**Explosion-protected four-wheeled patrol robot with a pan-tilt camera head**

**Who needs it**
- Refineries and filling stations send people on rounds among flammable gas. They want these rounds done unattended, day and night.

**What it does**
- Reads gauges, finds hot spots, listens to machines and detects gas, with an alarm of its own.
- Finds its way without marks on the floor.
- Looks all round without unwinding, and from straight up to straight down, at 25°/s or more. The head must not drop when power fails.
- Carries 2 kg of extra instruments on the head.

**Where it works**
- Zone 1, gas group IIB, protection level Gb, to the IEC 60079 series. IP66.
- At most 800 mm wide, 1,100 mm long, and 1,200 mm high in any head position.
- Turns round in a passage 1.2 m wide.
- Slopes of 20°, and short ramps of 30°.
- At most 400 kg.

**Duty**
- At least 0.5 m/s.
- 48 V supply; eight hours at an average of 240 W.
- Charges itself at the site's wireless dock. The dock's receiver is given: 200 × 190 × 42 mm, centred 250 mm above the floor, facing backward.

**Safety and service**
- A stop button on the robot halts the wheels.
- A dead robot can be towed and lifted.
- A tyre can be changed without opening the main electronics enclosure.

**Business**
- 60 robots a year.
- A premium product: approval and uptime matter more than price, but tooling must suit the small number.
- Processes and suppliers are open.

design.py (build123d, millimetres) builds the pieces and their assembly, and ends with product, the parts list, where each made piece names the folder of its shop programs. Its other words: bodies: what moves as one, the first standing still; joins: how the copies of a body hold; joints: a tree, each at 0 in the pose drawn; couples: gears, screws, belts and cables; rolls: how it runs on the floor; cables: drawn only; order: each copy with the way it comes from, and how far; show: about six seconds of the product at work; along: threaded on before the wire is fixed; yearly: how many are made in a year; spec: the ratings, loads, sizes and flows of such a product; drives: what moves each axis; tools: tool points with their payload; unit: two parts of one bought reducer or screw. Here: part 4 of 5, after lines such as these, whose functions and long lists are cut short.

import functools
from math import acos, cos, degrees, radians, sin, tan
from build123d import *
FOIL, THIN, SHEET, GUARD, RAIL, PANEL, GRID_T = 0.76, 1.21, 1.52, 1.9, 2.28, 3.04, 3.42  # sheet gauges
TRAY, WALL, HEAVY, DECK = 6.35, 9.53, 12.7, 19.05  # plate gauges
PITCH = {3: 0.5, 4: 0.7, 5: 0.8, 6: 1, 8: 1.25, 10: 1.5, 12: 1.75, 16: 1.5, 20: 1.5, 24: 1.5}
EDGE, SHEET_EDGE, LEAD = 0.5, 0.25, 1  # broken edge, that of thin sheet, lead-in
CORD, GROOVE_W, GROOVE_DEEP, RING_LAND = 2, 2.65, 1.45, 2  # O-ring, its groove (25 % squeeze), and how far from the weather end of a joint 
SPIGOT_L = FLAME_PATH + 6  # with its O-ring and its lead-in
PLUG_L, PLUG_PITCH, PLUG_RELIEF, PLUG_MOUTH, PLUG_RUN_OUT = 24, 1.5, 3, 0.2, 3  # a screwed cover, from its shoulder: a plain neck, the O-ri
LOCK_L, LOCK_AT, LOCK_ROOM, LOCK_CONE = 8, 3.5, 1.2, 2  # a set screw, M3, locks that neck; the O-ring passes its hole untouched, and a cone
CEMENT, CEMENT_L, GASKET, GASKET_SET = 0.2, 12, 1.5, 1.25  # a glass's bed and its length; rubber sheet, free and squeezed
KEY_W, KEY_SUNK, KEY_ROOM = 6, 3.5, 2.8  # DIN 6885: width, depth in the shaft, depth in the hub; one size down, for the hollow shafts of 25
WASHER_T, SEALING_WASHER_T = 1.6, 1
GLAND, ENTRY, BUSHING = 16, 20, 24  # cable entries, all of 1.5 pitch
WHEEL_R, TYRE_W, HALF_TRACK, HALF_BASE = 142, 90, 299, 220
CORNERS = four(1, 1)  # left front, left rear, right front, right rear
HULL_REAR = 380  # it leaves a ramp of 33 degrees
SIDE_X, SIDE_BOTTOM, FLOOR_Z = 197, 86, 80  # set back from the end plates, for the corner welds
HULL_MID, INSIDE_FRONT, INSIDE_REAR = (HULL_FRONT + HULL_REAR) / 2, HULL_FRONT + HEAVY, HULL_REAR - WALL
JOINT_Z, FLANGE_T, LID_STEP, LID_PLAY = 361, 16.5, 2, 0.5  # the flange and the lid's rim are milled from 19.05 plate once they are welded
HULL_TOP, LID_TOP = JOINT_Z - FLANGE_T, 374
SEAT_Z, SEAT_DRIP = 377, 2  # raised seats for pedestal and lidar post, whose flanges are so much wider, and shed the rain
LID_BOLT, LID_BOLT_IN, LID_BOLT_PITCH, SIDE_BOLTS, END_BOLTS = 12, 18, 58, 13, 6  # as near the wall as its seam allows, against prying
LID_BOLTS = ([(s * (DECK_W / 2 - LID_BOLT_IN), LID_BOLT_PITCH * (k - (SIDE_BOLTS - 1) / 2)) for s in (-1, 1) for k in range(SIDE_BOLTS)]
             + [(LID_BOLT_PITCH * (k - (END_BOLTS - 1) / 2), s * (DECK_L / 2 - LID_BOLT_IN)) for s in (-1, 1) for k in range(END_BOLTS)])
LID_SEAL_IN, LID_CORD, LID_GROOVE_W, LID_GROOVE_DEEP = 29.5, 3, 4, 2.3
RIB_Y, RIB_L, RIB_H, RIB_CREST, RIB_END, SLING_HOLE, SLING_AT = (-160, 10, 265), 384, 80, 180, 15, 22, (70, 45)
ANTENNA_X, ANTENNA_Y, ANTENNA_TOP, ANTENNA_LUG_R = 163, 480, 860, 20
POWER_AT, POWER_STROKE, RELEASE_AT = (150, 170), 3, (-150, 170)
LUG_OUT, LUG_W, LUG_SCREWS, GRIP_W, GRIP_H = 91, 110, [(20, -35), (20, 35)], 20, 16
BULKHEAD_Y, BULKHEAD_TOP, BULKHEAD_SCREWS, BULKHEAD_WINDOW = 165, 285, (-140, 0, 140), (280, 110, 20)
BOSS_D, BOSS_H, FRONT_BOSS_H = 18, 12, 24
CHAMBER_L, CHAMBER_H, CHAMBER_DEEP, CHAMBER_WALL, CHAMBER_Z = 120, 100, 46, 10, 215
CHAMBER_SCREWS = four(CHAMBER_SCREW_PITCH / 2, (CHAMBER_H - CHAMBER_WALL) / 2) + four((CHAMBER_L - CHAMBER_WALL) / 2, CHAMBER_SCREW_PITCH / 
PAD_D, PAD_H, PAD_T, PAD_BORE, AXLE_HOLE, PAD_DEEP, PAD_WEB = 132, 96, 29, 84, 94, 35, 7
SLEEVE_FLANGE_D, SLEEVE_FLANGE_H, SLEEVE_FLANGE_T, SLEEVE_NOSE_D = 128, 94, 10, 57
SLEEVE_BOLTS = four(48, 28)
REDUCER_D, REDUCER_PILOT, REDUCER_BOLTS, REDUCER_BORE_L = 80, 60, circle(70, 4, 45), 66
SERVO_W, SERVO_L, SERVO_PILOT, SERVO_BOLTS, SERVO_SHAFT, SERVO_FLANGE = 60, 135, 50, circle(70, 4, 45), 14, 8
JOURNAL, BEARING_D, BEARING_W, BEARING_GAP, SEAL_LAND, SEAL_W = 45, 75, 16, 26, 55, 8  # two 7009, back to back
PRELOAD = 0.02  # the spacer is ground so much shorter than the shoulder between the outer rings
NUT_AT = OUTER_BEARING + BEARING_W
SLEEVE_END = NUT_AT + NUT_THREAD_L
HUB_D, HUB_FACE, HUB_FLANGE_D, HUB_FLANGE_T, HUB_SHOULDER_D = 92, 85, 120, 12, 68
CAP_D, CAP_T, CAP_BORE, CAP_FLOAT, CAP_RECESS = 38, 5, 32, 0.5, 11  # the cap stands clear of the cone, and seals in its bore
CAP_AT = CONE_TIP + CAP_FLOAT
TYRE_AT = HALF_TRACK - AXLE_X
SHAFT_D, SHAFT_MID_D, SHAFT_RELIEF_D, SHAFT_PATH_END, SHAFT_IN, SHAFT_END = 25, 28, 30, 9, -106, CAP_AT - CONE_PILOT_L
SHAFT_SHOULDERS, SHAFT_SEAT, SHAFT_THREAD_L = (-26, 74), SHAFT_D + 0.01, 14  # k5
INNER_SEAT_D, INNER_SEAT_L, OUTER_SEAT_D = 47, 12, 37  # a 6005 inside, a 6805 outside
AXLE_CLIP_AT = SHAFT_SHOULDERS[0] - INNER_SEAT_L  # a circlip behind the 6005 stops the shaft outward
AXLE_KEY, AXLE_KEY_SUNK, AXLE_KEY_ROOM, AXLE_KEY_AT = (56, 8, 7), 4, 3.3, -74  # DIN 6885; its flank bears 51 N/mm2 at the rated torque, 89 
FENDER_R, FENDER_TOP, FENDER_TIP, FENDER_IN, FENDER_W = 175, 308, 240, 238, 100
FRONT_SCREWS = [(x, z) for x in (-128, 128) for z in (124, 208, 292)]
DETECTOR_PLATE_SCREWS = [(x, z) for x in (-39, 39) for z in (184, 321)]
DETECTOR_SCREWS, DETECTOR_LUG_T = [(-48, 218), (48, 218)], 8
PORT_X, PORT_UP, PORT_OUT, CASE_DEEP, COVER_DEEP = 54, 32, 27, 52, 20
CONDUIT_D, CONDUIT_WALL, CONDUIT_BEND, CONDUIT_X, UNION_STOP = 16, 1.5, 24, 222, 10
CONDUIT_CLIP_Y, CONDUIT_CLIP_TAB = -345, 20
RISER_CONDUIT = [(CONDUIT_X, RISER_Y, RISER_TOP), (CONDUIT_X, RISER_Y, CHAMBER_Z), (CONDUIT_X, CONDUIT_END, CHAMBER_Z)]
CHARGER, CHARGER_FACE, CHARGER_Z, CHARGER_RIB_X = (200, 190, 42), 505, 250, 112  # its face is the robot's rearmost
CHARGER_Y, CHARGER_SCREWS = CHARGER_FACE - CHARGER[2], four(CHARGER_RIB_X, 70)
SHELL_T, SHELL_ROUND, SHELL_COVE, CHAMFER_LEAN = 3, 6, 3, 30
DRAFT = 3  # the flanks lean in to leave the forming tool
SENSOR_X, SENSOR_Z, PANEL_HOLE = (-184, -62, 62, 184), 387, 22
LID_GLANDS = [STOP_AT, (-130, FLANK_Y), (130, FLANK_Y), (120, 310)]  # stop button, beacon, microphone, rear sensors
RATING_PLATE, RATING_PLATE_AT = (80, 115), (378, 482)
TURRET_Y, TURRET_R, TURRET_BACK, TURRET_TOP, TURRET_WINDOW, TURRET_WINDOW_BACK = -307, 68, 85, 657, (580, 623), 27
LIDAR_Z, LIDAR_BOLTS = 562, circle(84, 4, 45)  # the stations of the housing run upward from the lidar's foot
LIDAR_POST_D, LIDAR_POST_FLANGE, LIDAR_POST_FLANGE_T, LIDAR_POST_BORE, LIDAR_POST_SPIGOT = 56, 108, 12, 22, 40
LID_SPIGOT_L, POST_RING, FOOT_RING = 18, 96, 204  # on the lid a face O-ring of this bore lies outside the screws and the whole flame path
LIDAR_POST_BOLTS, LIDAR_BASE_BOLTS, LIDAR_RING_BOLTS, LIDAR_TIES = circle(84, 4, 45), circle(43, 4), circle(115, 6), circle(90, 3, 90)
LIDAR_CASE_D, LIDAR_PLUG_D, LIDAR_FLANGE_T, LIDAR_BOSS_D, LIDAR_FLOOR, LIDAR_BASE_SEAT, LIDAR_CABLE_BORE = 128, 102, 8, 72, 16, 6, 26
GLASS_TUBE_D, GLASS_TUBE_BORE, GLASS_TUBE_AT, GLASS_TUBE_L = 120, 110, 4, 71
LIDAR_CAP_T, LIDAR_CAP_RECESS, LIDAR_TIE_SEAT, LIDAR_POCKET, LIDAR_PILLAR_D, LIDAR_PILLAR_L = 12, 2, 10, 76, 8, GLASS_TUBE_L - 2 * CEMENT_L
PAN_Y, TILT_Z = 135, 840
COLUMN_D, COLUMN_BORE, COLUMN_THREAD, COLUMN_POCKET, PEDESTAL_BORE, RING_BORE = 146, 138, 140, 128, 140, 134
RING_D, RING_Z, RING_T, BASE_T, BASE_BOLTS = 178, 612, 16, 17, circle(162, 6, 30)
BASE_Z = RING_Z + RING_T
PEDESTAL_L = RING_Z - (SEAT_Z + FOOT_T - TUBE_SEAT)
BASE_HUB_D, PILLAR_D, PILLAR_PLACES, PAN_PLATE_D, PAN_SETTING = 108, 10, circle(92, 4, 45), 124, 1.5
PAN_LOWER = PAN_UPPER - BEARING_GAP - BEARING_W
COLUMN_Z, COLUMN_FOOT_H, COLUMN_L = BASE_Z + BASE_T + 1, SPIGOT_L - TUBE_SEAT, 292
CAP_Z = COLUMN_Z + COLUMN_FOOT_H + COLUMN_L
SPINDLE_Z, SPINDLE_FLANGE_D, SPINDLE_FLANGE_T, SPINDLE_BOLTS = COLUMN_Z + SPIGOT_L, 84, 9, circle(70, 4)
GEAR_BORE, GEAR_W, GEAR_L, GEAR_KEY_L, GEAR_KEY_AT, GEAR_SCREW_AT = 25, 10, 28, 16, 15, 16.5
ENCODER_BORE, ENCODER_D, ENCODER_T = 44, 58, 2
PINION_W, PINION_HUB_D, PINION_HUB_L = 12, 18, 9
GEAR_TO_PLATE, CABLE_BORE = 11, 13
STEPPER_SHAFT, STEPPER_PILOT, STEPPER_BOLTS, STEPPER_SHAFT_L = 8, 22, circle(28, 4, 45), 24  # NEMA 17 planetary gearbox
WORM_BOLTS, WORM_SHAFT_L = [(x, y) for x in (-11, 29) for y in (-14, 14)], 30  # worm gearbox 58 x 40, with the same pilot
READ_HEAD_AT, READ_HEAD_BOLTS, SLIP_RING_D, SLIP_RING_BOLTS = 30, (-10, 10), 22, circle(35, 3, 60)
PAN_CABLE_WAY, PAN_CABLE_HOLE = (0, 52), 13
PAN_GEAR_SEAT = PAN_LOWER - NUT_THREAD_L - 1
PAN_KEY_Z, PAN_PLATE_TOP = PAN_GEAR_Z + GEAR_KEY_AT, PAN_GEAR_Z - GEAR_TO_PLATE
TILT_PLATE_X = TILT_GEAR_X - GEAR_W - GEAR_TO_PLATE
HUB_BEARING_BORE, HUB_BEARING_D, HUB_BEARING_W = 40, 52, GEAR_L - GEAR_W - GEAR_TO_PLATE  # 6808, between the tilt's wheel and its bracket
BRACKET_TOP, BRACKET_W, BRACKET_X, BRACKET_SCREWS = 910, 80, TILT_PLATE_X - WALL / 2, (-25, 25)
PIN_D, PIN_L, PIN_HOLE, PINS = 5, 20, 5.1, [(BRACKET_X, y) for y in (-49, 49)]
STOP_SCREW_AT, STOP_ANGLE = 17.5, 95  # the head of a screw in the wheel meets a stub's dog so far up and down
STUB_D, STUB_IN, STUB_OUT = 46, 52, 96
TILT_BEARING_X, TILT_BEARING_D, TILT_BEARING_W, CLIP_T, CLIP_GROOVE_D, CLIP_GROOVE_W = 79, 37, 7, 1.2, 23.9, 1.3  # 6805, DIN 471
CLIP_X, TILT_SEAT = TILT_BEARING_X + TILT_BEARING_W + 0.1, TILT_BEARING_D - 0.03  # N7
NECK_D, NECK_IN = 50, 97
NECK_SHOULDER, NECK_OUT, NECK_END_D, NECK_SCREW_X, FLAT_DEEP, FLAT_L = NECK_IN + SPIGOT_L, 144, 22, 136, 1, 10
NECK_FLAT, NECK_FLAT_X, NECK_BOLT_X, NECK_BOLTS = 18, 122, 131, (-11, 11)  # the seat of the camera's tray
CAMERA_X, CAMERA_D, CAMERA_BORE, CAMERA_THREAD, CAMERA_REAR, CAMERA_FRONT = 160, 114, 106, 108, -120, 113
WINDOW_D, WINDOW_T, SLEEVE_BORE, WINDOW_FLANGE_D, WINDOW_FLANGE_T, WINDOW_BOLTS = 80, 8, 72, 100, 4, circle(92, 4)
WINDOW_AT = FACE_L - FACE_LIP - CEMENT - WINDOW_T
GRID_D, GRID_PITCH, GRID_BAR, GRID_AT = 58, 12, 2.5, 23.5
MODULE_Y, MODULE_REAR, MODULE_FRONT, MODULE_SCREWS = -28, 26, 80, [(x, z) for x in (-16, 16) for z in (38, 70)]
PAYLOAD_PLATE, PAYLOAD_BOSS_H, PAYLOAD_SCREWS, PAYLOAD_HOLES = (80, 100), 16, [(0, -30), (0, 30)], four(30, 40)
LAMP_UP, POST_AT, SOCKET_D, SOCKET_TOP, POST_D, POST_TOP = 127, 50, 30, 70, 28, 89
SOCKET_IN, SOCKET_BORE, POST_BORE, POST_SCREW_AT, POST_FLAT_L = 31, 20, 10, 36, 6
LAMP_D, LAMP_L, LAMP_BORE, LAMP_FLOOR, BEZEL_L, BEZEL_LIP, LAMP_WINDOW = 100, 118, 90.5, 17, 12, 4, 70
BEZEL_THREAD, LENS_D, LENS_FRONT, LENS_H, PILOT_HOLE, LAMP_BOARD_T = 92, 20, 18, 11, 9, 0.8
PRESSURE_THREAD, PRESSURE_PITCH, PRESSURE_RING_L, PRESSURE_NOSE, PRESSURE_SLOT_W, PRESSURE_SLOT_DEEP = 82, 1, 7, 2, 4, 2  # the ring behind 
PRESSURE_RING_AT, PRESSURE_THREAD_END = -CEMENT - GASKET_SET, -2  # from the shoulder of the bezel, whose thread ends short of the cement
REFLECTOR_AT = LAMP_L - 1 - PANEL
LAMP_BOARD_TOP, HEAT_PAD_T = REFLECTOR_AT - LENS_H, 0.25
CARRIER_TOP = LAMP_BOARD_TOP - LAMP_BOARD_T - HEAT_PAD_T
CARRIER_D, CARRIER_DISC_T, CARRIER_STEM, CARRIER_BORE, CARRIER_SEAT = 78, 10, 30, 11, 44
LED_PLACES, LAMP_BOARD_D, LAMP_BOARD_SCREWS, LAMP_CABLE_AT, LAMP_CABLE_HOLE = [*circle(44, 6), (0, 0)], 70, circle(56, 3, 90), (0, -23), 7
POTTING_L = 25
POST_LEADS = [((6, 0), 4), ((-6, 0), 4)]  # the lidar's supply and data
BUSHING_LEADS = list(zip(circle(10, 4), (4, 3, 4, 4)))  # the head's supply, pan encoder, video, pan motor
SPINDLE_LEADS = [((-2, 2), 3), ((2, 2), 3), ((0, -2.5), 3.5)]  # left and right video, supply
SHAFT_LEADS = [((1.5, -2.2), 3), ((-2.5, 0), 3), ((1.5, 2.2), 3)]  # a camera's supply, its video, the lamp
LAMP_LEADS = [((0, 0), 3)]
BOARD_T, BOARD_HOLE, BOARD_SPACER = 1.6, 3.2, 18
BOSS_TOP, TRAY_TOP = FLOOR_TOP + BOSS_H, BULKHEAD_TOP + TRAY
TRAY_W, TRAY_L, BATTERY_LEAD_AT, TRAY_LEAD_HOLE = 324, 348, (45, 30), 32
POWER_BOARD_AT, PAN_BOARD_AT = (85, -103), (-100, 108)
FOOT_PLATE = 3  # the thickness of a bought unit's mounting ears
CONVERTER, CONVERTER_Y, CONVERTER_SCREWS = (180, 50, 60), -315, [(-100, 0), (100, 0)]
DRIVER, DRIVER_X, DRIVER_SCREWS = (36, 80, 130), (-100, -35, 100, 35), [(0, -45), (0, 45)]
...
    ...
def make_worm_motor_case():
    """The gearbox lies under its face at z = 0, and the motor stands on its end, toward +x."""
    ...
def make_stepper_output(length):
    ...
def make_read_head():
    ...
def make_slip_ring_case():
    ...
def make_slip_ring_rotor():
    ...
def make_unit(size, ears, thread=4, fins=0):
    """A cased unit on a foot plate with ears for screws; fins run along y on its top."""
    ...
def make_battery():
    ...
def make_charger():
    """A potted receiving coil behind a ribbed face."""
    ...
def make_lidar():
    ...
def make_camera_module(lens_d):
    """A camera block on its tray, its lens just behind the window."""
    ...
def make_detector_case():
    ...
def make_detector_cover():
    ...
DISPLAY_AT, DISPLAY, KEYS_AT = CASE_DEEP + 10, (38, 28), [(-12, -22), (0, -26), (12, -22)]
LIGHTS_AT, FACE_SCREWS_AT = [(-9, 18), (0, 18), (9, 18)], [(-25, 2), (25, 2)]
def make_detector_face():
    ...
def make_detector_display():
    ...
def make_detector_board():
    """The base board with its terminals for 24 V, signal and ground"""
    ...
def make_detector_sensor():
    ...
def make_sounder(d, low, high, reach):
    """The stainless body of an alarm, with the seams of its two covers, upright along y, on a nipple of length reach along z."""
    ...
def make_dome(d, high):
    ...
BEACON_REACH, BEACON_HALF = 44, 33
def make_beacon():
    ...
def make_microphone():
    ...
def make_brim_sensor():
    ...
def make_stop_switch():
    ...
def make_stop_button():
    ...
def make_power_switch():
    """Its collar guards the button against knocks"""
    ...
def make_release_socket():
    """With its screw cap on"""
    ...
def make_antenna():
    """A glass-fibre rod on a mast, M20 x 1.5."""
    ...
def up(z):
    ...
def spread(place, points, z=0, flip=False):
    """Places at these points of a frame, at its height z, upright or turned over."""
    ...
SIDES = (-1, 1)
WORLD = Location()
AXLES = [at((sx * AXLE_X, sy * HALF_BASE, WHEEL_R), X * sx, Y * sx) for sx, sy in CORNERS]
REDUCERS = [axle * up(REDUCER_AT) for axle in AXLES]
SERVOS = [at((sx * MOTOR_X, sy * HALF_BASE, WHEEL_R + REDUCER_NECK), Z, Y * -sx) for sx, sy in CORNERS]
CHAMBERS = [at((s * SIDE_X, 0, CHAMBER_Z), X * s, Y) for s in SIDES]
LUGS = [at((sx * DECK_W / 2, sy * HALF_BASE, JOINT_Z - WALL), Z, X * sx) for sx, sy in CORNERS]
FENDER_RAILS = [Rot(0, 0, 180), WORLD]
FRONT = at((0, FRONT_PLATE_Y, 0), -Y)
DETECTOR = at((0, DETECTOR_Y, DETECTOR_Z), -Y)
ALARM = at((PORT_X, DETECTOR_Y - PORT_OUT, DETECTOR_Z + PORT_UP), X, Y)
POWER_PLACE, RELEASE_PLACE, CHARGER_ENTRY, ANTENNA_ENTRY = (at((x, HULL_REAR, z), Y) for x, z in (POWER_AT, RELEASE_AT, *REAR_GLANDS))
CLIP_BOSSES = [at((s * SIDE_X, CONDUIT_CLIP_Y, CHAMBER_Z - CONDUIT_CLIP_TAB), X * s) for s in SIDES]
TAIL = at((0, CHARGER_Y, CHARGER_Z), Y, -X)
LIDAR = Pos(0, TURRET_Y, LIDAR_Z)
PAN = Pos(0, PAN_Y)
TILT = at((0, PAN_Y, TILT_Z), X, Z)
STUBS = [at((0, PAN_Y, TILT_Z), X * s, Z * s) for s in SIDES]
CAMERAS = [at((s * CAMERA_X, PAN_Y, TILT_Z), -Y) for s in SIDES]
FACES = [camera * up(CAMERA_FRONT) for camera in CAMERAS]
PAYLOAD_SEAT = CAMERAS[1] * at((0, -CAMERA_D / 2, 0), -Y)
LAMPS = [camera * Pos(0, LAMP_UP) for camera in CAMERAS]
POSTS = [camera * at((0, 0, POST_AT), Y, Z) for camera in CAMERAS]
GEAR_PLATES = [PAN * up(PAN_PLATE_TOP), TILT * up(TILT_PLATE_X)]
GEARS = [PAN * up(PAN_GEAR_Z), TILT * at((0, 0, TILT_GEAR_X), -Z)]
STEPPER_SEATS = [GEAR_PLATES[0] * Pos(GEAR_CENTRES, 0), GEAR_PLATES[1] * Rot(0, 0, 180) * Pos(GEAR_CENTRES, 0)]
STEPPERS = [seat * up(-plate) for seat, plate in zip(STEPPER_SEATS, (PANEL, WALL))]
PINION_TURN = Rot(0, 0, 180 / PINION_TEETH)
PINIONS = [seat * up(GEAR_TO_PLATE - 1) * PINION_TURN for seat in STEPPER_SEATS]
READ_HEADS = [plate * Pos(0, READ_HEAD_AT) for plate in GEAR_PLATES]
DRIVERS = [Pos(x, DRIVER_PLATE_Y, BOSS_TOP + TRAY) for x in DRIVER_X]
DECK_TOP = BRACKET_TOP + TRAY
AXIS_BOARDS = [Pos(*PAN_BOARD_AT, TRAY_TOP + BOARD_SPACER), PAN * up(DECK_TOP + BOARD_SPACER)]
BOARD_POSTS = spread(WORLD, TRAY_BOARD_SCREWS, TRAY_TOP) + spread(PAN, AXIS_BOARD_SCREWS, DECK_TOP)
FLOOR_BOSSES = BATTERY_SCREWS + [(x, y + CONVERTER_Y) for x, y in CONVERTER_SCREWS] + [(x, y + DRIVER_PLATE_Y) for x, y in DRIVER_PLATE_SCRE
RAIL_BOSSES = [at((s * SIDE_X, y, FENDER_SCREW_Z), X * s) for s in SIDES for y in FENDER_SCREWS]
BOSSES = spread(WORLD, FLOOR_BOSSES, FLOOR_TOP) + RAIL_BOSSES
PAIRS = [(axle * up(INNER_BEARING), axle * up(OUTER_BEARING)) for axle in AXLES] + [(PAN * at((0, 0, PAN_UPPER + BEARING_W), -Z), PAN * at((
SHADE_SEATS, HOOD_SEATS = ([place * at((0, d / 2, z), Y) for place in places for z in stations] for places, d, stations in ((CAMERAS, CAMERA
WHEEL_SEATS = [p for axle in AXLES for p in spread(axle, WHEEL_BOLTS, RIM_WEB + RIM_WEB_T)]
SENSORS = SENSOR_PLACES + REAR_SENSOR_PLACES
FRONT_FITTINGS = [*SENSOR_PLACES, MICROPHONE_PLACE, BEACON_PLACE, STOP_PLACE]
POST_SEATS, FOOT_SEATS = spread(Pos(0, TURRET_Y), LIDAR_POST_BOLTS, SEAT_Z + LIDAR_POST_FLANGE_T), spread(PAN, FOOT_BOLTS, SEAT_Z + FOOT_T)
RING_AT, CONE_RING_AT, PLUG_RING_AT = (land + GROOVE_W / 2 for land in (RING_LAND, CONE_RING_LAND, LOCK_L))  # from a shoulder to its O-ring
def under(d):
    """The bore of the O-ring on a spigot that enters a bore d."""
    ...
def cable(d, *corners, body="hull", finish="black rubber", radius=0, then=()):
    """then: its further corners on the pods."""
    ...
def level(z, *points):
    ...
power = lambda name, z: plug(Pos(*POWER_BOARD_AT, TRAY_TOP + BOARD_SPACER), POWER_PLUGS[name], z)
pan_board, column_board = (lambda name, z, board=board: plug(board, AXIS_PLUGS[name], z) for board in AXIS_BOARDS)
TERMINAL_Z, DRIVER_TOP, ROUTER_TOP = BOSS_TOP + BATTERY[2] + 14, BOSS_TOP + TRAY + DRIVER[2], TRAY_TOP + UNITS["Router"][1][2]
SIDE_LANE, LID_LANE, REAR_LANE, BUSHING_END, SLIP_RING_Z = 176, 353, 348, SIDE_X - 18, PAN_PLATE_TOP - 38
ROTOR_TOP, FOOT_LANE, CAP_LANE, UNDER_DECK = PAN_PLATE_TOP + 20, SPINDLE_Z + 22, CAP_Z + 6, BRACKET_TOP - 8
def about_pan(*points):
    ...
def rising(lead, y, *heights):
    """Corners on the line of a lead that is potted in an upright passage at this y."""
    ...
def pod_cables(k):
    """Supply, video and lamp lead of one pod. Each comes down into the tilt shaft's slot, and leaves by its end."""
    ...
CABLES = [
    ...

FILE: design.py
    cable(3, *pan_board("encoder", 345), *rising(BUSHING_LEADS[1], PAN_Y, 345, 405), (0, PAN_Y + PAN_CABLE_WAY[1], 460), *level(PAN_PLATE_TOP + 5.5, (0, PAN_Y + PAN_CABLE_WAY[1]), (0, PAN_Y + READ_HEAD_AT + 6))),
    cable(4, *power("head", LID_LANE), (67, 70, LID_LANE), *rising(BUSHING_LEADS[0], PAN_Y, LID_LANE, SLIP_RING_Z)),
    cable(4, (-75, 42, ROUTER_TOP), (-75, 42, LID_LANE), *rising(BUSHING_LEADS[2], PAN_Y, LID_LANE, SLIP_RING_Z), finish="blue rubber"),

    cable(3.5, *column_board("supply", CAP_LANE), *about_pan((0, -58, CAP_LANE), (0, -58, FOOT_LANE)), *rising(SPINDLE_LEADS[2], PAN_Y, FOOT_LANE, ROTOR_TOP), body="column", radius=10.6),
    cable(4, *column_board("motor", CAP_LANE), *about_pan((-27, 52, CAP_LANE), (-27, 52, 810), (-9, 52, 765), (-9, 52, 725), (-9, 21, 725)), body="column"),
    cable(3, *column_board("encoder", CAP_LANE + 8), *about_pan(*[(TILT_PLATE_X + 5.5, y, z) for y, z in ((-51, CAP_LANE + 8), (-51, TILT_Z), (-READ_HEAD_AT - 6, TILT_Z))]), body="column"),
    *[lead for k in range(2) for lead in pod_cables(k)],
]


def socketed(unit, places):
    """Copies of a bought unit at these places, with a keyed socket wherever a cable ends on one of them."""
    ends = [(place.inverse() * at(point, Vector(way) * sign), lead["d"]) for place in places for lead in CABLES for (_, point, way), sign in ((lead["through"][0], 1), (lead["through"][-1], -1))]
    near = unit.bounding_box().add(Vector(), 0.1)
    ends = {tuple(round(c) for c in end.position): (end, d) for end, d in ends
            if all(low <= c <= high for low, c, high in zip(near.min, end.position, near.max)) and unit.distance_to(end.position) < 0.1}
    with BuildPart() as part:
        add(unit)
        for end, d in ends.values():
            with Locations(end * up(-1)):
                Cylinder(d / 2 + 3.5, 6, align=ON_FLOOR)
        for end, d in ends.values():
            with Locations(end):
                Cylinder(d / 2 + 1.5, 6, align=ON_FLOOR, mode=Mode.SUBTRACT)
                Box(d / 2 + 2.5, 2, 6, align=(Align.MIN, Align.CENTER, Align.MIN), mode=Mode.SUBTRACT)
    return [place * part.part for place in places]


if __name__ == "__main__":
    socket, button, sunk, grub = (functools.partial(make_screw, head) for head in ("socket", "button", "sunk", "set"))
    each = lambda piece, places: [place * piece for place in places]
    on_tray = lambda name, fins=0: socketed(make_unit(*UNITS[name][1:], fins=fins), [Pos(*UNITS[name][0], TRAY_TOP)])
    shifted = lambda places, z: [place * up(z) for place in places]
    assembly = Compound(children=[
        Pos(0, INSIDE_FRONT, FLOOR_Z) * make_floor(),  # Floor-1
        *each(make_side_plate(), [at((x, 0, 0), X, Y) for x in (-SIDE_X, SIDE_X - WALL)]),  # Side plate
        at((0, INSIDE_FRONT, 0), -Y) * make_nose_plate(),  # Nose plate-1
        at((0, HULL_REAR, 0), -Y) * make_tail_plate(),  # Tail plate-1
        *each(make_charger_rib(), [at((s * CHARGER_RIB_X, HULL_REAR, 0), X, Y) for s in SIDES]),  # Charger rib
        *each(make_bulkhead(), [at((0, s * BULKHEAD_Y, 0), -Y) for s in SIDES]),  # Bulkhead
        Pos(0, HULL_MID, HULL_TOP) * make_hull_flange(),  # Hull flange-1
        *each(make_lifting_lug(), LUGS),  # Lifting lug
        *each(make_lug_grip(), [lug * Pos(LUG_OUT - GRIP_W / 2, 0, -GRIP_H / 2) for lug in LUGS]),  # Lug grip
        Pos(ANTENNA_X, ANTENNA_Y, JOINT_Z - WALL) * make_antenna_lug(),  # Antenna lug-1
        *each(make_boss(), BOSSES),  # Boss
        *each(make_front_boss(), spread(FRONT, FRONT_SCREWS, -FRONT_BOSS_H) + CLIP_BOSSES),  # Front boss
        *each(make_axle_pad(), AXLES),  # Axle pad
        *each(make_terminal_chamber(), CHAMBERS),  # Terminal chamber
        *each(make_bushing(), CHAMBERS),  # Line bushing
        *each(make_chamber_gasket(), shifted(CHAMBERS, CHAMBER_DEEP)),  # Chamber gasket
        *each(make_chamber_cover(), shifted(CHAMBERS, CHAMBER_DEEP + GASKET_SET)),  # Chamber cover
        *each(button(4, 12), [p for c in CHAMBERS for p in spread(c, CHAMBER_SCREWS, CHAMBER_DEEP + GASKET_SET + PANEL)]),  # Chamber screw
        Pos(0, HULL_MID, JOINT_Z) * make_lid(),  # Lid-1
        *each(make_lid_rib(), [at((0, y, LID_TOP), -Y) for y in RIB_Y]),  # Lid rib
        Pos(0, HULL_MID, JOINT_Z + LID_GROOVE_DEEP) * make_lid_seal(),  # Lid seal-1
        *each(socket(LID_BOLT, 30), spread(Pos(0, HULL_MID), LID_BOLTS, LID_TOP)),  # Lid bolt
        *each(make_gland(5), [*spread(WORLD, LID_GLANDS, LID_TOP), ANTENNA_ENTRY]),  # Gland
        CHARGER_ENTRY * make_gland(6),  # Charger gland-1
        RELEASE_PLACE * make_release_socket(),  # Release socket-1
        POWER_PLACE * make_power_switch(),  # Power switch-1
        POWER_PLACE * up(4 + POWER_STROKE) * make_ring(0, 22, 8, EDGE),  # Power button-1

        *each(make_axle_sleeve(), AXLES),  # Axle sleeve
        *each(make_o_ring(under(PAD_BORE)), shifted(AXLES, -RING_AT)),  # Sleeve O-ring
        *each(make_seal_collar(), AXLES),  # Seal collar
        *each(socket(8, 25), [p for axle in AXLES for p in spread(axle, SLEEVE_BOLTS, SLEEVE_FLANGE_T)]),  # Sleeve bolt
        *each(make_axle_shaft(), AXLES),  # Axle shaft
        *each(make_ring(SHAFT_D, 32, INNER_SEAT_L, 0.3), shifted(AXLES, SHAFT_SHOULDERS[0] - INNER_SEAT_L)),  # 6005 inner ring
        *each(make_ring(32.1, INNER_SEAT_D, INNER_SEAT_L, 0.3), shifted(AXLES, SHAFT_SHOULDERS[0] - INNER_SEAT_L)),  # 6005 outer ring
        *each(make_lip_seal(SHAFT_D, OUTER_SEAT_D, 7), shifted(AXLES, SLEEVE_END - 8)),  # Shaft seal
        *each(make_key(*AXLE_KEY), [axle * at((SHAFT_D / 2 - AXLE_KEY_SUNK, 0, AXLE_KEY_AT), X, Z) for axle in AXLES]),  # Axle key
        *each(make_reducer_case(), REDUCERS),  # Reducer case
        *each(make_reducer_output(), REDUCERS),  # Reducer output
        *each(make_reducer_input(), SERVOS),  # Reducer input
        *each(button(6, 20), [p for axle in AXLES for p in spread(axle, REDUCER_BOLTS, -PAD_DEEP)]),  # Reducer screw
        *socketed(make_servo_case(), SERVOS),  # Servo case
        *each(make_servo_rotor(), SERVOS),  # Servo rotor
        *each(socket(5, 16), [p for servo in SERVOS for p in spread(servo, SERVO_BOLTS, SERVO_FLANGE)]),  # Servo screw
        *each(make_ring(JOURNAL, 54, BEARING_W, LEAD), [first for first, _ in PAIRS] + [second * up(-PRELOAD) for _, second in PAIRS]),  # 7009 inner ring
        *each(make_ring(54.1, BEARING_D, BEARING_W, LEAD), [first for first, _ in PAIRS] + [second for _, second in PAIRS]),  # 7009 outer ring
        *each(make_bearing_spacer(), [first * up(BEARING_W) for first, _ in PAIRS]),  # Bearing spacer
        *each(make_lip_seal(SEAL_LAND, BEARING_D, SEAL_W), [first * up(-SEAL_W - 1) for first, _ in PAIRS]),  # Hub seal
        *each(make_lock_nut(), [second * up(BEARING_W - PRELOAD) for _, second in PAIRS]),  # Lock nut
        *each(make_wheel_hub(), AXLES),  # Wheel hub
        *each(make_drive_cone(), AXLES),  # Drive cone
        *each(make_o_ring(under(BEARING_D)), shifted(AXLES, HUB_FACE - CONE_RING_AT)),  # Cone O-ring
        *each(make_axle_cap(), shifted(AXLES, CAP_AT)),  # Axle cap
        *each(make_o_ring(under(CAP_BORE)), shifted(AXLES, CAP_AT - CONE_RING_AT)),  # Cap O-ring
        *each(make_o_ring(6), shifted(AXLES, SHAFT_END + GROOVE_DEEP / 2)),  # Cap screw O-ring
        *each(sunk(6, 20), shifted(AXLES, CAP_AT + CAP_T)),  # Axle cap screw
        *each(make_rim(), AXLES),  # Rim
        *each(make_tyre(), shifted(AXLES, TYRE_AT)),  # Tyre
        *each(make_ring(8.4, 16, WASHER_T), WHEEL_SEATS),  # Wheel washer
        *each(make_screw("hexagon", 8, 30), shifted(WHEEL_SEATS, WASHER_T)),  # Wheel bolt

        *socketed(make_battery(), [up(BOSS_TOP)]),  # Battery
        *socketed(make_unit(CONVERTER, CONVERTER_SCREWS, 6, 12), [Pos(0, CONVERTER_Y, BOSS_TOP)]),  # Converter
        *each(socket(6, 12), spread(WORLD, FLOOR_BOSSES[:6], BOSS_TOP + FOOT_PLATE)),  # Foot screw
        Pos(0, DRIVER_PLATE_Y, BOSS_TOP) * make_driver_plate(),  # Driver plate-1
        *each(socket(6, 16), spread(WORLD, FLOOR_BOSSES[6:], BOSS_TOP + TRAY)),  # Driver plate screw
        *socketed(make_unit(DRIVER, DRIVER_SCREWS), DRIVERS),  # Servo driver
        *each(socket(4, 10), [p for driver in DRIVERS for p in spread(driver, DRIVER_SCREWS, FOOT_PLATE)]),  # Driver screw
        up(BULKHEAD_TOP) * make_electronics_tray(),  # Electronics tray-1
        Pos(*BATTERY_LEAD_AT, BULKHEAD_TOP) * make_grommet(),  # Grommet-1
        *each(socket(5, 16), spread(WORLD, TRAY_SCREWS, TRAY_TOP)),  # Tray screw
        *on_tray("Computer", fins=12),  # Computer
        *on_tray("Safety relay"),  # Safety relay
        *on_tray("Inertial sensor"),  # Inertial sensor
        *on_tray("Router"),  # Router
        *on_tray("Contactor"),  # Contactor
        *on_tray("Bus block", fins=5),  # Bus block
        *on_tray("Barrier"),  # Barrier
        *each(socket(4, 10), spread(WORLD, UNIT_SCREWS, TRAY_TOP + FOOT_PLATE)),  # Unit screw
        Pos(*POWER_BOARD_AT, TRAY_TOP + BOARD_SPACER) * make_power_board(),  # Power board-1
        *each(make_axis_board(), AXIS_BOARDS),  # Axis board
        *each(make_ring(3.2, 6, BOARD_SPACER), BOARD_POSTS),  # Board spacer
        *each(socket(3, 25), shifted(BOARD_POSTS, BOARD_SPACER + BOARD_T)),  # Board screw
        *socketed(make_charger(), [TAIL]),  # Charging receiver
        *each(socket(5, 12), spread(TAIL, CHARGER_SCREWS, FOOT_PLATE)),  # Charger screw
        Pos(ANTENNA_X, ANTENNA_Y, JOINT_Z) * make_antenna(),  # Antenna-1
        at((ANTENNA_X, ANTENNA_Y, JOINT_Z - WALL), -Z) * make_panel_nut(ENTRY),  # Antenna nut-1

        *each(make_fender_rail(), FENDER_RAILS),  # Fender rail
        *each(make_fender(), [at((sx * FENDER_IN, sy * HALF_BASE, FENDER_TOP - FENDER_R), X * sx, Y * sx) for sx, sy in CORNERS]),  # Fender
        *each(button(6, 12), shifted(RAIL_BOSSES, BOSS_H + RAIL)),  # Fender screw
        FRONT * make_front_plate(),  # Front plate-1
        *each(button(6, 20), spread(FRONT, FRONT_SCREWS, TRAY)),  # Front screw
        FRONT * up(TRAY) * make_detector_plate(),  # Detector plate-1
        *each(button(5, 8), spread(FRONT, DETECTOR_PLATE_SCREWS, TRAY + PANEL)),  # Detector plate screw
        DETECTOR * make_detector_case(),  # Detector case-1
        DETECTOR * make_detector_cover(),  # Detector cover-1
        DETECTOR * make_detector_face(),  # Detector face-1
        DETECTOR * make_detector_display(),  # Detector display-1
        *each(make_ring(0, 10, 1.5, EDGE), spread(DETECTOR, KEYS_AT, DISPLAY_AT + 4)),  # Detector key
        *each(make_dome(4, 1.5), spread(DETECTOR, LIGHTS_AT, DISPLAY_AT + 4)),  # Detector light
        *each(make_dome(5, 1.5), spread(DETECTOR, FACE_SCREWS_AT, DISPLAY_AT + 4)),  # Detector face screw
        DETECTOR * make_detector_board(),  # Detector board-1
        DETECTOR * at((0, -66, PORT_OUT), -Y) * make_detector_sensor(),  # Detector sensor-1
        ALARM * make_sounder(33, -31, 18, 29),  # Detector alarm-1
        ALARM * at((0, 18, 29), Y) * make_dome(26, 14),  # Detector alarm dome-1
        *each(button(5, 16), spread(FRONT, DETECTOR_SCREWS, TRAY + PANEL + DETECTOR_LUG_T)),  # Detector screw
        WORLD * make_detector_conduit(),  # Detector conduit-1
        WORLD * make_riser_conduit(),  # Riser conduit-1
        *each(make_union(), [at((s * CONDUIT_X, -CHAMBER_L / 2, CHAMBER_Z), -Y) for s in SIDES]),  # Union
        DETECTOR * at((-PORT_X, PORT_UP, PORT_OUT), -X) * make_union(5),  # Stopping union-1
        Pos(RISER_CONDUIT[0]) * make_conduit_gland(),  # Conduit gland-1
        *each(make_conduit_clip(), [at((s * CONDUIT_X, CONDUIT_CLIP_Y, CHAMBER_Z), Y) for s in SIDES]),  # Conduit clip
        *each(button(6, 12), shifted(CLIP_BOSSES, FRONT_BOSS_H + 2)),  # Clip screw

        WORLD * make_left_shell_rail(),  # Left shell rail-1
        WORLD * make_right_shell_rail(),  # Right shell rail-1

        *each(make_clinch_nut(), [p * at((0, 0, -SHELL_T - RAIL), -Z) for p in SHELL_SCREW_PLACES]),  # Clinch nut
        *each(socket(6, 12), [p for lug in LUGS for p in spread(lug, LUG_SCREWS, WALL + RAIL)]),  # Shell rail screw
        WORLD * make_front_shell(),  # Front shell-1
        WORLD * make_rear_shell(),  # Rear shell-1
        *each(button(5, 8), SHELL_SCREW_PLACES),  # Shell screw
        *each(make_shell_insert(), FRONT_INSERTS + BRIM_TOP_PLACES),  # Shell insert
        WORLD * make_hatch(),  # Hatch-1
        WORLD * make_turret_cover(),  # Turret cover-1
        *each(button(4, 8), shifted(HATCH_PLACES, SHEET) + shifted(TURRET_PLACES, SHELL_T) + FLANK_PLACES + BRIM_TOP_PLACES),  # Cover screw
        on_flank(1, *RATING_PLATE_AT) * make_rating_plate(),  # Rating plate-1
        *each(make_brim_sensor(), SENSORS),  # Brim sensor
        *each(make_ring(0, 23, 2.5, EDGE), shifted(SENSORS, 4)),  # Brim sensor face
        MICROPHONE_PLACE * make_microphone(),  # Microphone-1
        BEACON_PLACE * make_beacon(),  # Beacon-1
        BEACON_PLACE * up(BEACON_REACH) * Rot(DRAFT, 0, 0) * at((0, BEACON_HALF, 0), Y) * make_dome(38, 28),  # Beacon dome-1
        STOP_PLACE * make_stop_switch(),  # Stop switch-1
        STOP_PLACE * make_stop_button(),  # Stop button-1
        *each(make_panel_nut(PANEL_HOLE), [p * at((0, 0, -SHELL_T), -Z) for p in FRONT_FITTINGS + REAR_SENSOR_PLACES]),  # Panel nut

        Pos(0, TURRET_Y, SEAT_Z) * make_lidar_post(),  # Lidar post-1
        Pos(0, TURRET_Y, SEAT_Z + GROOVE_DEEP / 2) * make_o_ring(POST_RING),  # Post O-ring-1
        Pos(0, TURRET_Y, SEAT_Z) * make_potting(LIDAR_POST_BORE, POST_LEADS),  # Lidar potting-1
        LIDAR * up(RING_AT - LIDAR_FLOOR - SPIGOT_L) * make_o_ring(under(LIDAR_POST_D)),  # Lidar O-ring-1
        *each(make_ring(6.4, 11, SEALING_WASHER_T), POST_SEATS + FOOT_SEATS),  # Sealing washer
        *each(socket(6, 20), shifted(POST_SEATS, SEALING_WASHER_T)),  # Lidar post screw
        LIDAR * make_lidar_base(),  # Lidar base-1
        LIDAR * up(RING_AT - SPIGOT_L) * make_o_ring(under(LIDAR_PLUG_D)),  # Glass O-ring-1
        *each(socket(5, 20), spread(LIDAR, LIDAR_BASE_BOLTS, -LIDAR_BASE_SEAT)),  # Lidar base screw
        *socketed(make_lidar(), [LIDAR]),  # Lidar
        *each(socket(4, 10), spread(LIDAR, LIDAR_BOLTS, 4)),  # Lidar screw
        LIDAR * make_lidar_ring(),  # Lidar ring-1
        *each(socket(5, 20), spread(LIDAR, LIDAR_RING_BOLTS, -SPIGOT_L - LIDAR_FLANGE_T, flip=True)),  # Lidar ring screw
        *each(make_lidar_pillar(), spread(LIDAR, LIDAR_TIES, GLASS_TUBE_AT + CEMENT_L)),  # Lidar pillar
        LIDAR * up(GLASS_TUBE_AT) * make_ring(GLASS_TUBE_BORE, GLASS_TUBE_D, GLASS_TUBE_L, EDGE),  # Lidar glass-1
        LIDAR * up(GLASS_TUBE_AT + GLASS_TUBE_L) * make_lidar_cap(),  # Lidar cap-1
        *each(socket(5, 65), spread(LIDAR, LIDAR_TIES, LIDAR_TIE_SEAT, flip=True)),  # Lidar tie

        PAN * up(SEAT_Z) * make_pedestal_foot(),  # Pedestal foot-1
        PAN * up(SEAT_Z + GROOVE_DEEP / 2) * make_o_ring(FOOT_RING),  # Pedestal O-ring-1
        PAN * up(SEAT_Z) * make_lead_bushing(),  # Pedestal bushing-1
        PAN * up(RING_Z - PEDESTAL_L) * make_pedestal_tube(),  # Pedestal tube-1
        PAN * up(RING_Z) * make_pedestal_ring(),  # Pedestal ring-1
        *each(socket(6, 20), shifted(FOOT_SEATS, SEALING_WASHER_T)),  # Pedestal screw
        PAN * up(BASE_Z) * make_pan_base(),  # Pan base-1
        *each(socket(6, 25), spread(PAN, BASE_BOLTS, BASE_Z + BASE_T - 6.5)),  # Pan base screw
        PAN * up(BASE_Z - RING_AT) * make_o_ring(under(RING_BORE)),  # Pan base O-ring-1
        PAN * up(SPINDLE_Z) * make_pan_spindle(),  # Pan spindle-1
        PAN * up(COLUMN_Z + RING_AT) * make_o_ring(under(SEAL_LAND)),  # Spindle O-ring-1
        PAN * up(SPINDLE_Z + SPINDLE_FLANGE_T - LEAD - POTTING_L) * make_potting(CABLE_BORE, SPINDLE_LEADS),  # Spindle potting-1
        *each(socket(5, 20), spread(PAN, SPINDLE_BOLTS, SPINDLE_Z + SPINDLE_FLANGE_T)),  # Spindle screw
        *each(make_pan_pillar(), spread(PAN, PILLAR_PLACES, PAN_PLATE_TOP)),  # Pan pillar
        GEAR_PLATES[0] * make_pan_plate(),  # Pan plate-1
        *each(socket(5, 65), spread(GEAR_PLATES[0], PILLAR_PLACES, -PANEL, flip=True)),  # Pillar screw
        *socketed(make_slip_ring_case(), GEAR_PLATES[:1]),  # Slip ring case
        GEAR_PLATES[0] * make_slip_ring_rotor(),  # Slip ring rotor-1
        GEAR_PLATES[0] * up(6) * make_ring(9.5, CABLE_BORE + 0.5, 14, EDGE),  # Slip ring sleeve-1
        *each(socket(3, 8), spread(GEAR_PLATES[0], SLIP_RING_BOLTS[::2], 2.5)),  # Slip ring screw
        *each(make_gear_wheel(), GEARS),  # Gear wheel
        *each(make_key(GEAR_KEY_L), [gear * at((GEAR_BORE / 2 - KEY_SUNK, 0, GEAR_KEY_AT), X, Z) for gear in GEARS]),  # Gear key
        *each(grub(5, 8), [gear * at((GEAR_BORE / 2 - KEY_SUNK + KEY_W + 8, 0, GEAR_SCREW_AT), X) for gear in GEARS]),  # Gear set screw
        *each(make_ring(ENCODER_BORE, ENCODER_D, ENCODER_T), [GEARS[0] * up(-ENCODER_T), GEARS[1] * up(GEAR_W)]),  # Encoder ring
        *socketed(make_read_head(), READ_HEADS),  # Read head
        *each(socket(3, 8), spread(READ_HEADS[0], [(x, 0) for x in READ_HEAD_BOLTS], -PANEL, flip=True)),  # Read head screw
        *each(socket(3, 14), spread(READ_HEADS[1], [(x, 0) for x in READ_HEAD_BOLTS], -WALL, flip=True)),  # Tilt read head screw
        *socketed(make_stepper_case(), STEPPERS[:1]),  # Stepper case
        STEPPERS[0] * PINION_TURN * make_stepper_output(STEPPER_SHAFT_L),  # Stepper output-1
        *each(socket(3, 8), spread(STEPPERS[0], STEPPER_BOLTS, PANEL)),  # Stepper screw
        *socketed(make_worm_motor_case(), STEPPERS[1:]),  # Worm motor case
        STEPPERS[1] * PINION_TURN * make_stepper_output(WORM_SHAFT_L),  # Worm motor output-1
        *each(socket(4, 16), spread(STEPPER_SEATS[1], WORM_BOLTS)),  # Worm motor screw
        *each(make_pinion(), PINIONS),  # Pinion
        *each(grub(5, 6), [pinion * at((PINION_HUB_D / 2, 0, -PINION_HUB_L / 2), X) for pinion in PINIONS]),  # Pinion set screw

        PAN * up(COLUMN_Z + COLUMN_FOOT_H) * make_column_foot(),  # Column foot-1
        PAN * up(COLUMN_Z + COLUMN_FOOT_H) * make_column_tube(),  # Column tube-1
        PAN * up(CAP_Z) * make_column_cap(),  # Column cap-1
        PAN * up(CAP_Z - PLUG_RING_AT) * make_o_ring(COLUMN_THREAD - PLUG_RELIEF),  # Column O-ring-1
        *each(make_ring(0, PIN_D, PIN_L, EDGE), spread(PAN, PINS, SPINDLE_Z - PIN_L / 2)),  # Bracket pin
        *each(make_tilt_stub(), STUBS),  # Tilt stub
        GEAR_PLATES[1] * make_tilt_bracket(),  # Tilt bracket-1
        GEAR_PLATES[1] * up(-HUB_BEARING_W) * make_ring(HUB_BEARING_BORE, 43.8, HUB_BEARING_W, 0.3),  # 6808 inner ring-1
        GEAR_PLATES[1] * up(-HUB_BEARING_W) * make_ring(44.1, HUB_BEARING_D, HUB_BEARING_W, 0.3),  # 6808 outer ring-1
        GEARS[1] * at((0, STOP_SCREW_AT, -ENCODER_T), -Z) * socket(5, 8),  # Stop screw-1
        PAN * up(BRACKET_TOP) * make_board_deck(),  # Board deck-1
        *each(socket(5, 16), spread(PAN, [(BRACKET_X, y) for y in BRACKET_SCREWS], DECK_TOP)),  # Bracket screw
        TILT * make_tilt_shaft(),  # Tilt shaft-1
        *each(make_potting(CABLE_BORE, SHAFT_LEADS), [TILT * up(z) for z in (LEAD - NECK_OUT, NECK_OUT - LEAD - POTTING_L)]),  # Shaft potting
        *each(make_ring(GEAR_BORE, 28.8, TILT_BEARING_W, 0.3), shifted(STUBS, TILT_BEARING_X) + shifted(AXLES, SHAFT_SHOULDERS[1])),  # 6805 inner ring
        *each(make_ring(28.9, TILT_BEARING_D, TILT_BEARING_W, 0.3), shifted(STUBS, TILT_BEARING_X) + shifted(AXLES, SHAFT_SHOULDERS[1])),  # 6805 outer ring
        *each(make_circlip(), shifted(STUBS, CLIP_X + 0.05) + shifted(AXLES, AXLE_CLIP_AT - CLIP_T)),  # Circlip
        *each(make_lip_seal(GEAR_BORE, TILT_BEARING_D, 7), shifted(STUBS, STUB_OUT - 7.5)),  # Tilt seal
        *each(make_o_ring(under(GEAR_BORE)), shifted(STUBS, NECK_IN + RING_AT)),  # Neck O-ring

        CAMERAS[0] * make_left_camera_tube(),  # Left camera tube-1
        CAMERAS[1] * make_right_camera_tube(),  # Right camera tube-1
        *each(make_camera_neck(), STUBS),  # Camera neck
        *each(grub(8, 12), [stub * at((0, FLAT_DEEP - NECK_END_D / 2 - 12, NECK_SCREW_X), -Y) for stub in STUBS]),  # Neck set screw
        *each(make_lamp_socket(), POSTS),  # Lamp socket
        *each(make_shade_spacer(), SHADE_SEATS),  # Shade spacer
        *each(make_hood_spacer(), HOOD_SEATS),  # Hood spacer
        *each(make_payload_boss(), spread(PAYLOAD_SEAT, PAYLOAD_SCREWS)),  # Payload boss
        PAYLOAD_SEAT * up(PAYLOAD_BOSS_H) * make_payload_plate(),  # Payload plate-1
        *each(sunk(6, 20), spread(PAYLOAD_SEAT, PAYLOAD_SCREWS, PAYLOAD_BOSS_H + TRAY)),  # Payload screw
        FACES[0] * make_thermal_face(),  # Thermal face-1
        FACES[1] * make_zoom_face(),  # Zoom face-1
        FACES[0] * up(GRID_AT) * make_guard_grid(),  # Guard grid-1
        FACES[0] * up(WINDOW_AT) * make_ring(0, WINDOW_D, WINDOW_T, EDGE),  # Germanium window-1
        FACES[1] * up(WINDOW_AT) * make_ring(0, WINDOW_D, WINDOW_T, EDGE),  # Zoom window-1
        *each(make_window_gasket(), shifted(FACES, WINDOW_AT - GASKET) + shifted(LAMPS, LAMP_L - CEMENT - GASKET)),  # Window gasket
        *each(make_window_sleeve(), shifted(FACES, -PLUG_L)),  # Window sleeve
        *each(socket(3, 8), [p for face in FACES for p in spread(face, WINDOW_BOLTS, -PLUG_L - WINDOW_FLANGE_T, flip=True)]),  # Window screw
        *each(make_camera_back(), shifted(CAMERAS, CAMERA_REAR)),  # Camera back
        *each(make_o_ring(CAMERA_THREAD - PLUG_RELIEF), [camera * up(z) for camera in CAMERAS for z in (CAMERA_FRONT - PLUG_RING_AT, CAMERA_REAR + PLUG_RING_AT)]),  # Camera O-ring
        *each(grub(3, 3), [camera * lock for camera in CAMERAS for lock in CAMERA_LOCKS] + [PAN * up(CAP_Z - COLUMN_L) * lock for lock in COLUMN_LOCKS]),  # Cover lock screw
        *each(make_camera_tray(), CAMERAS),  # Camera tray
        *each(socket(4, 10), [p for s, camera in zip(SIDES, CAMERAS) for p in spread(camera, [(s * (NECK_BOLT_X - CAMERA_X), y) for y in NECK_BOLTS], NECK_FLAT + PANEL)]),  # Camera tray screw
        *socketed(make_camera_module(44), CAMERAS[:1]),  # Thermal camera
        *socketed(make_camera_module(48), CAMERAS[1:]),  # Zoom camera
        *each(socket(3, 8), [camera * at((x, MODULE_Y - PANEL, z), -Y) for camera in CAMERAS for x, z in MODULE_SCREWS]),  # Module screw
        *each(make_sunshade(), CAMERAS),  # Sunshade
        *each(make_lamp_hood(), LAMPS),  # Lamp hood
        *each(button(4, 8), shifted(SHADE_SEATS, shade_radius(0) + THIN)),  # Shade screw
        *each(button(4, 6), shifted(HOOD_SEATS, shade_radius(0) + THIN)),  # Hood screw
        *each(make_lamp_cup(), LAMPS),  # Lamp cup
        *each(make_lamp_post(), POSTS),  # Lamp post
        *each(make_o_ring(under(SOCKET_BORE)), shifted(POSTS, SOCKET_TOP - RING_AT)),  # Lamp post O-ring
        *each(make_potting(POST_BORE, LAMP_LEADS), shifted(POSTS, POST_TOP - LEAD - POTTING_L)),  # Lamp potting
        *each(grub(5, 6), [post * at((SOCKET_BORE / 2 - FLAT_DEEP + 6, 0, POST_SCREW_AT), X) for post in POSTS]),  # Lamp set screw
        *each(make_led_carrier(), LAMPS),  # LED carrier
        *each(socket(6, 35), shifted(LAMPS, CARRIER_SEAT)),  # Carrier screw
        *each(make_heat_pad(), shifted(LAMPS, CARRIER_TOP)),  # Heat pad
        *each(make_lamp_board(), shifted(LAMPS, CARRIER_TOP + HEAT_PAD_T)),  # Lamp board
        *each(make_lens(), [p for lamp in LAMPS for p in spread(lamp, LED_PLACES[:-1], LAMP_BOARD_TOP)]),  # Collimator
        *each(make_ring(3.2, 6, LENS_H), [p for lamp in LAMPS for p in spread(lamp, LAMP_BOARD_SCREWS, LAMP_BOARD_TOP)]),  # Reflector spacer
        *each(make_lamp_reflector(), shifted(LAMPS, REFLECTOR_AT)),  # Lamp reflector
        *each(sunk(3, 20), [p for lamp in LAMPS for p in spread(lamp, LAMP_BOARD_SCREWS, REFLECTOR_AT + PANEL)]),  # Lamp board screw
        *each(make_ring(0, WINDOW_D, WINDOW_T, EDGE), shifted(LAMPS, LAMP_L - CEMENT)),  # Lamp glass
        *each(make_lamp_bezel(), shifted(LAMPS, LAMP_L)),  # Lamp bezel
        *each(make_pressure_ring(), shifted(LAMPS, LAMP_L + PRESSURE_RING_AT)),  # Pressure ring
        *each(make_o_ring(BEZEL_THREAD - PLUG_RELIEF), shifted(LAMPS, LAMP_L - PLUG_RING_AT)),  # Bezel O-ring
        *each(grub(3, 4), [lamp * lock for lamp in LAMPS for lock in LAMP_LOCKS]),  # Bezel lock screw
    ])


# ================================================================ product
def made(material, finish, *names, **more):
    return {name: {"folder": name.lower().replace(" ", "_"), "material": material, "finish": finish, **more} for name in names}


def standard(code, *names, **more):
    return {name: {"bought": code, **more} for name in names}


def unit(code, parts, **more):
    """The pieces of one bought unit: name, finish, grams and, if it has any, threads."""
    return {name: {"bought": code, "finish": finish, "grams": grams, **({"threads": threads} if threads else {}), **more} for name, finish, grams, *threads in parts}


def thread(male, d, start, end, pitch=None):
    return {"male": male, "d": d, "pitch": pitch or PITCH.get(d, 1.5), "from": list(Vector(start)), "to": list(Vector(end))}


def axial(male, d, start, end, pitch=None):
    return thread(male, d, (0, 0, start), (0, 0, end), pitch)


def cover_thread(male, d, z, way):
    """The thread of a screwed cover, or of its seat, from the shoulder at z toward way."""
    return axial(male, d, z + (LOCK_L + GROOVE_W) * way, z + (PLUG_L if male else PLUG_L + PLUG_PITCH) * way, PLUG_PITCH)


BLACK, ORANGE, STEEL, LIGHT = "#1e1e20 paint", "#f26a21 paint", "stainless steel", "aluminium"
ANTISTATIC_BLACK, ANTISTATIC_ORANGE = (colour.replace("paint", "antistatic paint") for colour in (BLACK, ORANGE))
COVER_PRIMER = "conductive carbon primer, inside and out, 100 kOhm a square at most"
COVER_PAINT = "antistatic polyurethane paint, surface resistance under 1 GOhm to IEC 60079-0"
BRIGHT = "chrome"  # polished to a mirror, not plated
S235, S355, INOX, ALU = "mild steel S235", "structural steel S355", "stainless steel 304", "aluminium 6061-T6"
DETECTOR_NAME = "flameproof gas detector 24 V 5 W, RS485, with sounder"
PIECES = {
    # The lid's bolts, of class 10.9, are tightened to 50 kN (100 N m). With the joint's prying they reach 56 kN of their 70 at the test; at 8 bar the path opens by 0.17 inside and 0.05 at the cord,
    # where 0.2 is allowed. At the test a pedestal screw bears 9 kN of its 11.6, the column cap's thread 18 kN with 6 N/mm2, and each lidar tie 3.8 kN of its 8
    **made(S355, BLACK, "Floor", "Side plate", "Nose plate", "Tail plate", "Charger rib", "Bulkhead", "Hull flange", "Axle pad", "Lid", "Lid rib"),
    **made(S235, BLACK, "Lifting lug", "Lug grip", "Antenna lug", "Boss", "Front boss", "Terminal chamber", "Chamber cover", "Front plate"),
    **made("rubber NBR", "black rubber", "Chamber gasket", "Window gasket"),
    **made("stainless steel 420", STEEL, "Seal collar"),
    **made("steel C45", "blackened steel", "Axle sleeve", threads=[axial(True, JOURNAL, NUT_AT, SLEEVE_END)]),
    **made("steel C45", "blackened steel", "Wheel hub", "Gear wheel", "Pinion"),
    **made("steel C45", "steel", "Bearing spacer"),
    **made("alloy steel 42CrMo4", "steel", "Axle shaft"),
    **made("alloy steel 42CrMo4", STEEL, "Drive cone"),  # nickel-plated
    **made("aluminium A356", "#34363a paint", "Rim"),
    **made("steel DC01", ORANGE, "Fender", "Fender rail", "Hatch"),
    **made("steel DC01", "zinc steel", "Left shell rail", "Right shell rail"),
    # The plastic covers hold no charge: their primer runs round every edge and through every hole, and is earthed to the hull, as this is to the floor by the wheels.
    # The paint is masked, and the primer bare, where the brim lies on the rails, and under the screws' heads, the inserts, the panel nuts, the turret's foot and the rating plate
    **made("ABS", ANTISTATIC_ORANGE, "Front shell", "Rear shell", coating=[COVER_PRIMER, COVER_PAINT],
           earthing="the shell screws clamp its bare primer on both zinc-plated shell rails, whose screws sit in bare threads of the hull's lugs; under 1 MOhm to the hull"),
    **made("PA12", ANTISTATIC_ORANGE, "Turret cover", inside=ANTISTATIC_BLACK, coating=[COVER_PRIMER, COVER_PAINT],
           earthing="its bare primer meets the front shell's under its foot, and through two cover screws in brass bonding inserts; under 1 MOhm to the hull"),
    **made(INOX, STEEL, "Axle cap", "Detector plate", "Rating plate", "Detector conduit", "Riser conduit", "Pedestal foot", "Pedestal tube", "Pan plate", "Tilt shaft",
           "Camera tray", "Guard grid", "Shade spacer", "Payload boss", "Payload plate"),
    **made(INOX, STEEL, "Pan spindle", threads=[axial(True, JOURNAL, PAN_GEAR_SEAT - SPINDLE_Z, PAN_LOWER - SPINDLE_Z)]),
    **made(INOX, BRIGHT, "Pedestal ring", "Pan base", "Column foot", "Tilt stub", "Camera neck", "Sunshade", "Lamp hood", "Lamp socket"),
    **made(INOX, BRIGHT, "Column tube", threads=[cover_thread(False, COLUMN_THREAD, COLUMN_L, -1)]),  # the covers' threads are greased against galling
    **made(INOX, BRIGHT, "Column cap", threads=[cover_thread(True, COLUMN_THREAD, 0, -1)]),
    **made(INOX, BRIGHT, "Left camera tube", "Right camera tube", threads=[cover_thread(False, CAMERA_THREAD, CAMERA_FRONT, -1), cover_thread(False, CAMERA_THREAD, CAMERA_REAR, 1)]),
    **made(INOX, BRIGHT, "Thermal face", "Zoom face", threads=[cover_thread(True, CAMERA_THREAD, 0, -1)]),
    **made(INOX, BRIGHT, "Camera back", threads=[cover_thread(True, CAMERA_THREAD, 0, 1)]),
    **made(ALU, "chrome", "Lamp post", "Hood spacer"),  # the lamps are of plated light metal, because they stand off the tilt axis
    **made(ALU, "chrome", "Lamp cup", threads=[cover_thread(False, BEZEL_THREAD, LAMP_L, -1)]),
    **made(ALU, "chrome", "Lamp bezel", threads=[cover_thread(True, BEZEL_THREAD, 0, -1), axial(False, PRESSURE_THREAD, -PLUG_L, PRESSURE_THREAD_END - PRESSURE_PITCH, PRESSURE_PITCH)]),
    **made(ALU, "black anodised aluminium", "Lidar post", "Lidar base", "Lidar ring", "Lidar pillar", "Lidar cap", "Window sleeve"),
    **made(ALU, LIGHT, "Pan pillar", "Tilt bracket", "LED carrier", "Lamp reflector"),
    **made("aluminium 5052-H32", LIGHT, "Electronics tray", "Driver plate", "Board deck"),
    **made("FR4", "green plastic", "Power board", "Axis board"),
    **made("FR4", "white plastic", "Lamp board"),
    **made(ALU, LIGHT, "Pressure ring", threads=[axial(True, PRESSURE_THREAD, -PRESSURE_RING_L, -PRESSURE_NOSE, PRESSURE_PITCH)]),

    **standard("ISO4762 M12x30", "Lid bolt"), **standard("ISO4762 M8x25", "Sleeve bolt"), **standard("ISO4017 M8x30", "Wheel bolt"), **standard("ISO4762 M6x35", "Carrier screw"),
    **standard("ISO4762 M6x25", "Pan base screw"), **standard("ISO7380 M6x20", "Reducer screw"), **standard("ISO4762 M6x20", "Pedestal screw", "Lidar post screw"),
    **standard("ISO4762 M6x16", "Driver plate screw"), **standard("ISO4762 M6x12", "Foot screw", "Shell rail screw"), **standard("ISO4762 M5x65", "Lidar tie", "Pillar screw"),
    **standard("ISO4762 M5x20", "Lidar base screw", "Lidar ring screw", "Spindle screw"), **standard("ISO4762 M5x16", "Servo screw", "Tray screw", "Bracket screw"),
    **standard("ISO4762 M5x12", "Charger screw"), **standard("ISO4762 M5x8", "Stop screw"),
    **standard("ISO4762 M4x16", "Worm motor screw"), **standard("ISO4762 M4x10", "Lidar screw", "Camera tray screw", "Driver screw", "Unit screw"),
    **standard("ISO4762 M3x25", "Board screw"), **standard("ISO4762 M3x14", "Tilt read head screw"),
    **standard("ISO4762 M3x8", "Read head screw", "Stepper screw", "Module screw", "Window screw", "Slip ring screw"),
    **standard("ISO7380 M6x20", "Front screw", finish=STEEL), **standard("ISO7380 M6x12", "Fender screw", "Clip screw", finish=STEEL), **standard("ISO7380 M5x16", "Detector screw", finish=STEEL),
    **standard("ISO7380 M5x8", "Detector plate screw", "Shell screw", finish=STEEL), **standard("ISO7380 M4x12", "Chamber screw", finish=STEEL),
    **standard("ISO7380 M4x8", "Shade screw", "Cover screw", finish=STEEL), **standard("ISO7380 M4x6", "Hood screw", finish=STEEL),
    **standard("ISO10642 M6x20", "Axle cap screw", "Payload screw", finish=STEEL), **standard("ISO10642 M3x20", "Lamp board screw", finish=STEEL),

    **standard("ISO4026 M8x12", "Neck set screw", finish=STEEL), **standard("ISO4026 M5x8", "Gear set screw", finish=STEEL), **standard("ISO4026 M5x6", "Pinion set screw", "Lamp set screw", finish=STEEL),
    **standard("ISO4026 M3x3", "Cover lock screw", finish=STEEL), **standard("ISO4026 M3x4", "Bezel lock screw", finish=STEEL),
    **standard("ISO7089 M8", "Wheel washer"), **standard("CLINCH M5", "Clinch nut"), **standard("ISO2338 5x20", "Bracket pin"),
    **{f"{size} {ring} ring": {"bought": f"BEARING {size}"} for size in (6005, 6805) for ring in ("inner", "outer")},
    **unit("ball bearing 6808-2RS, 40 x 52 x 7", [("6808 inner ring", "steel", 12), ("6808 outer ring", "steel", 21)]),
    **unit("sealed angular contact ball bearing 7009, universally matched, 45 x 75 x 16", [("7009 inner ring", "steel", 80), ("7009 outer ring", "steel", 170)]),
    **{name: {"bought": f"ORING {bore:g}x{CORD}"} for name, bore in (
        ("Sleeve O-ring", under(PAD_BORE)), ("Cone O-ring", under(BEARING_D)), ("Post O-ring", POST_RING), ("Lidar O-ring", under(LIDAR_POST_D)), ("Glass O-ring", under(LIDAR_PLUG_D)),
        ("Pedestal O-ring", FOOT_RING), ("Pan base O-ring", under(RING_BORE)), ("Spindle O-ring", under(SEAL_LAND)), ("Neck O-ring", under(GEAR_BORE)), ("Lamp post O-ring", under(SOCKET_BORE)),
        ("Column O-ring", COLUMN_THREAD - PLUG_RELIEF), ("Camera O-ring", CAMERA_THREAD - PLUG_RELIEF), ("Bezel O-ring", BEZEL_THREAD - PLUG_RELIEF), ("Cap O-ring", under(CAP_BORE)), ("Cap screw O-ring", 6))},
    **unit("bonded sealing washer M6, stainless with an NBR lip", [("Sealing washer", STEEL, 0.5)], material=INOX),
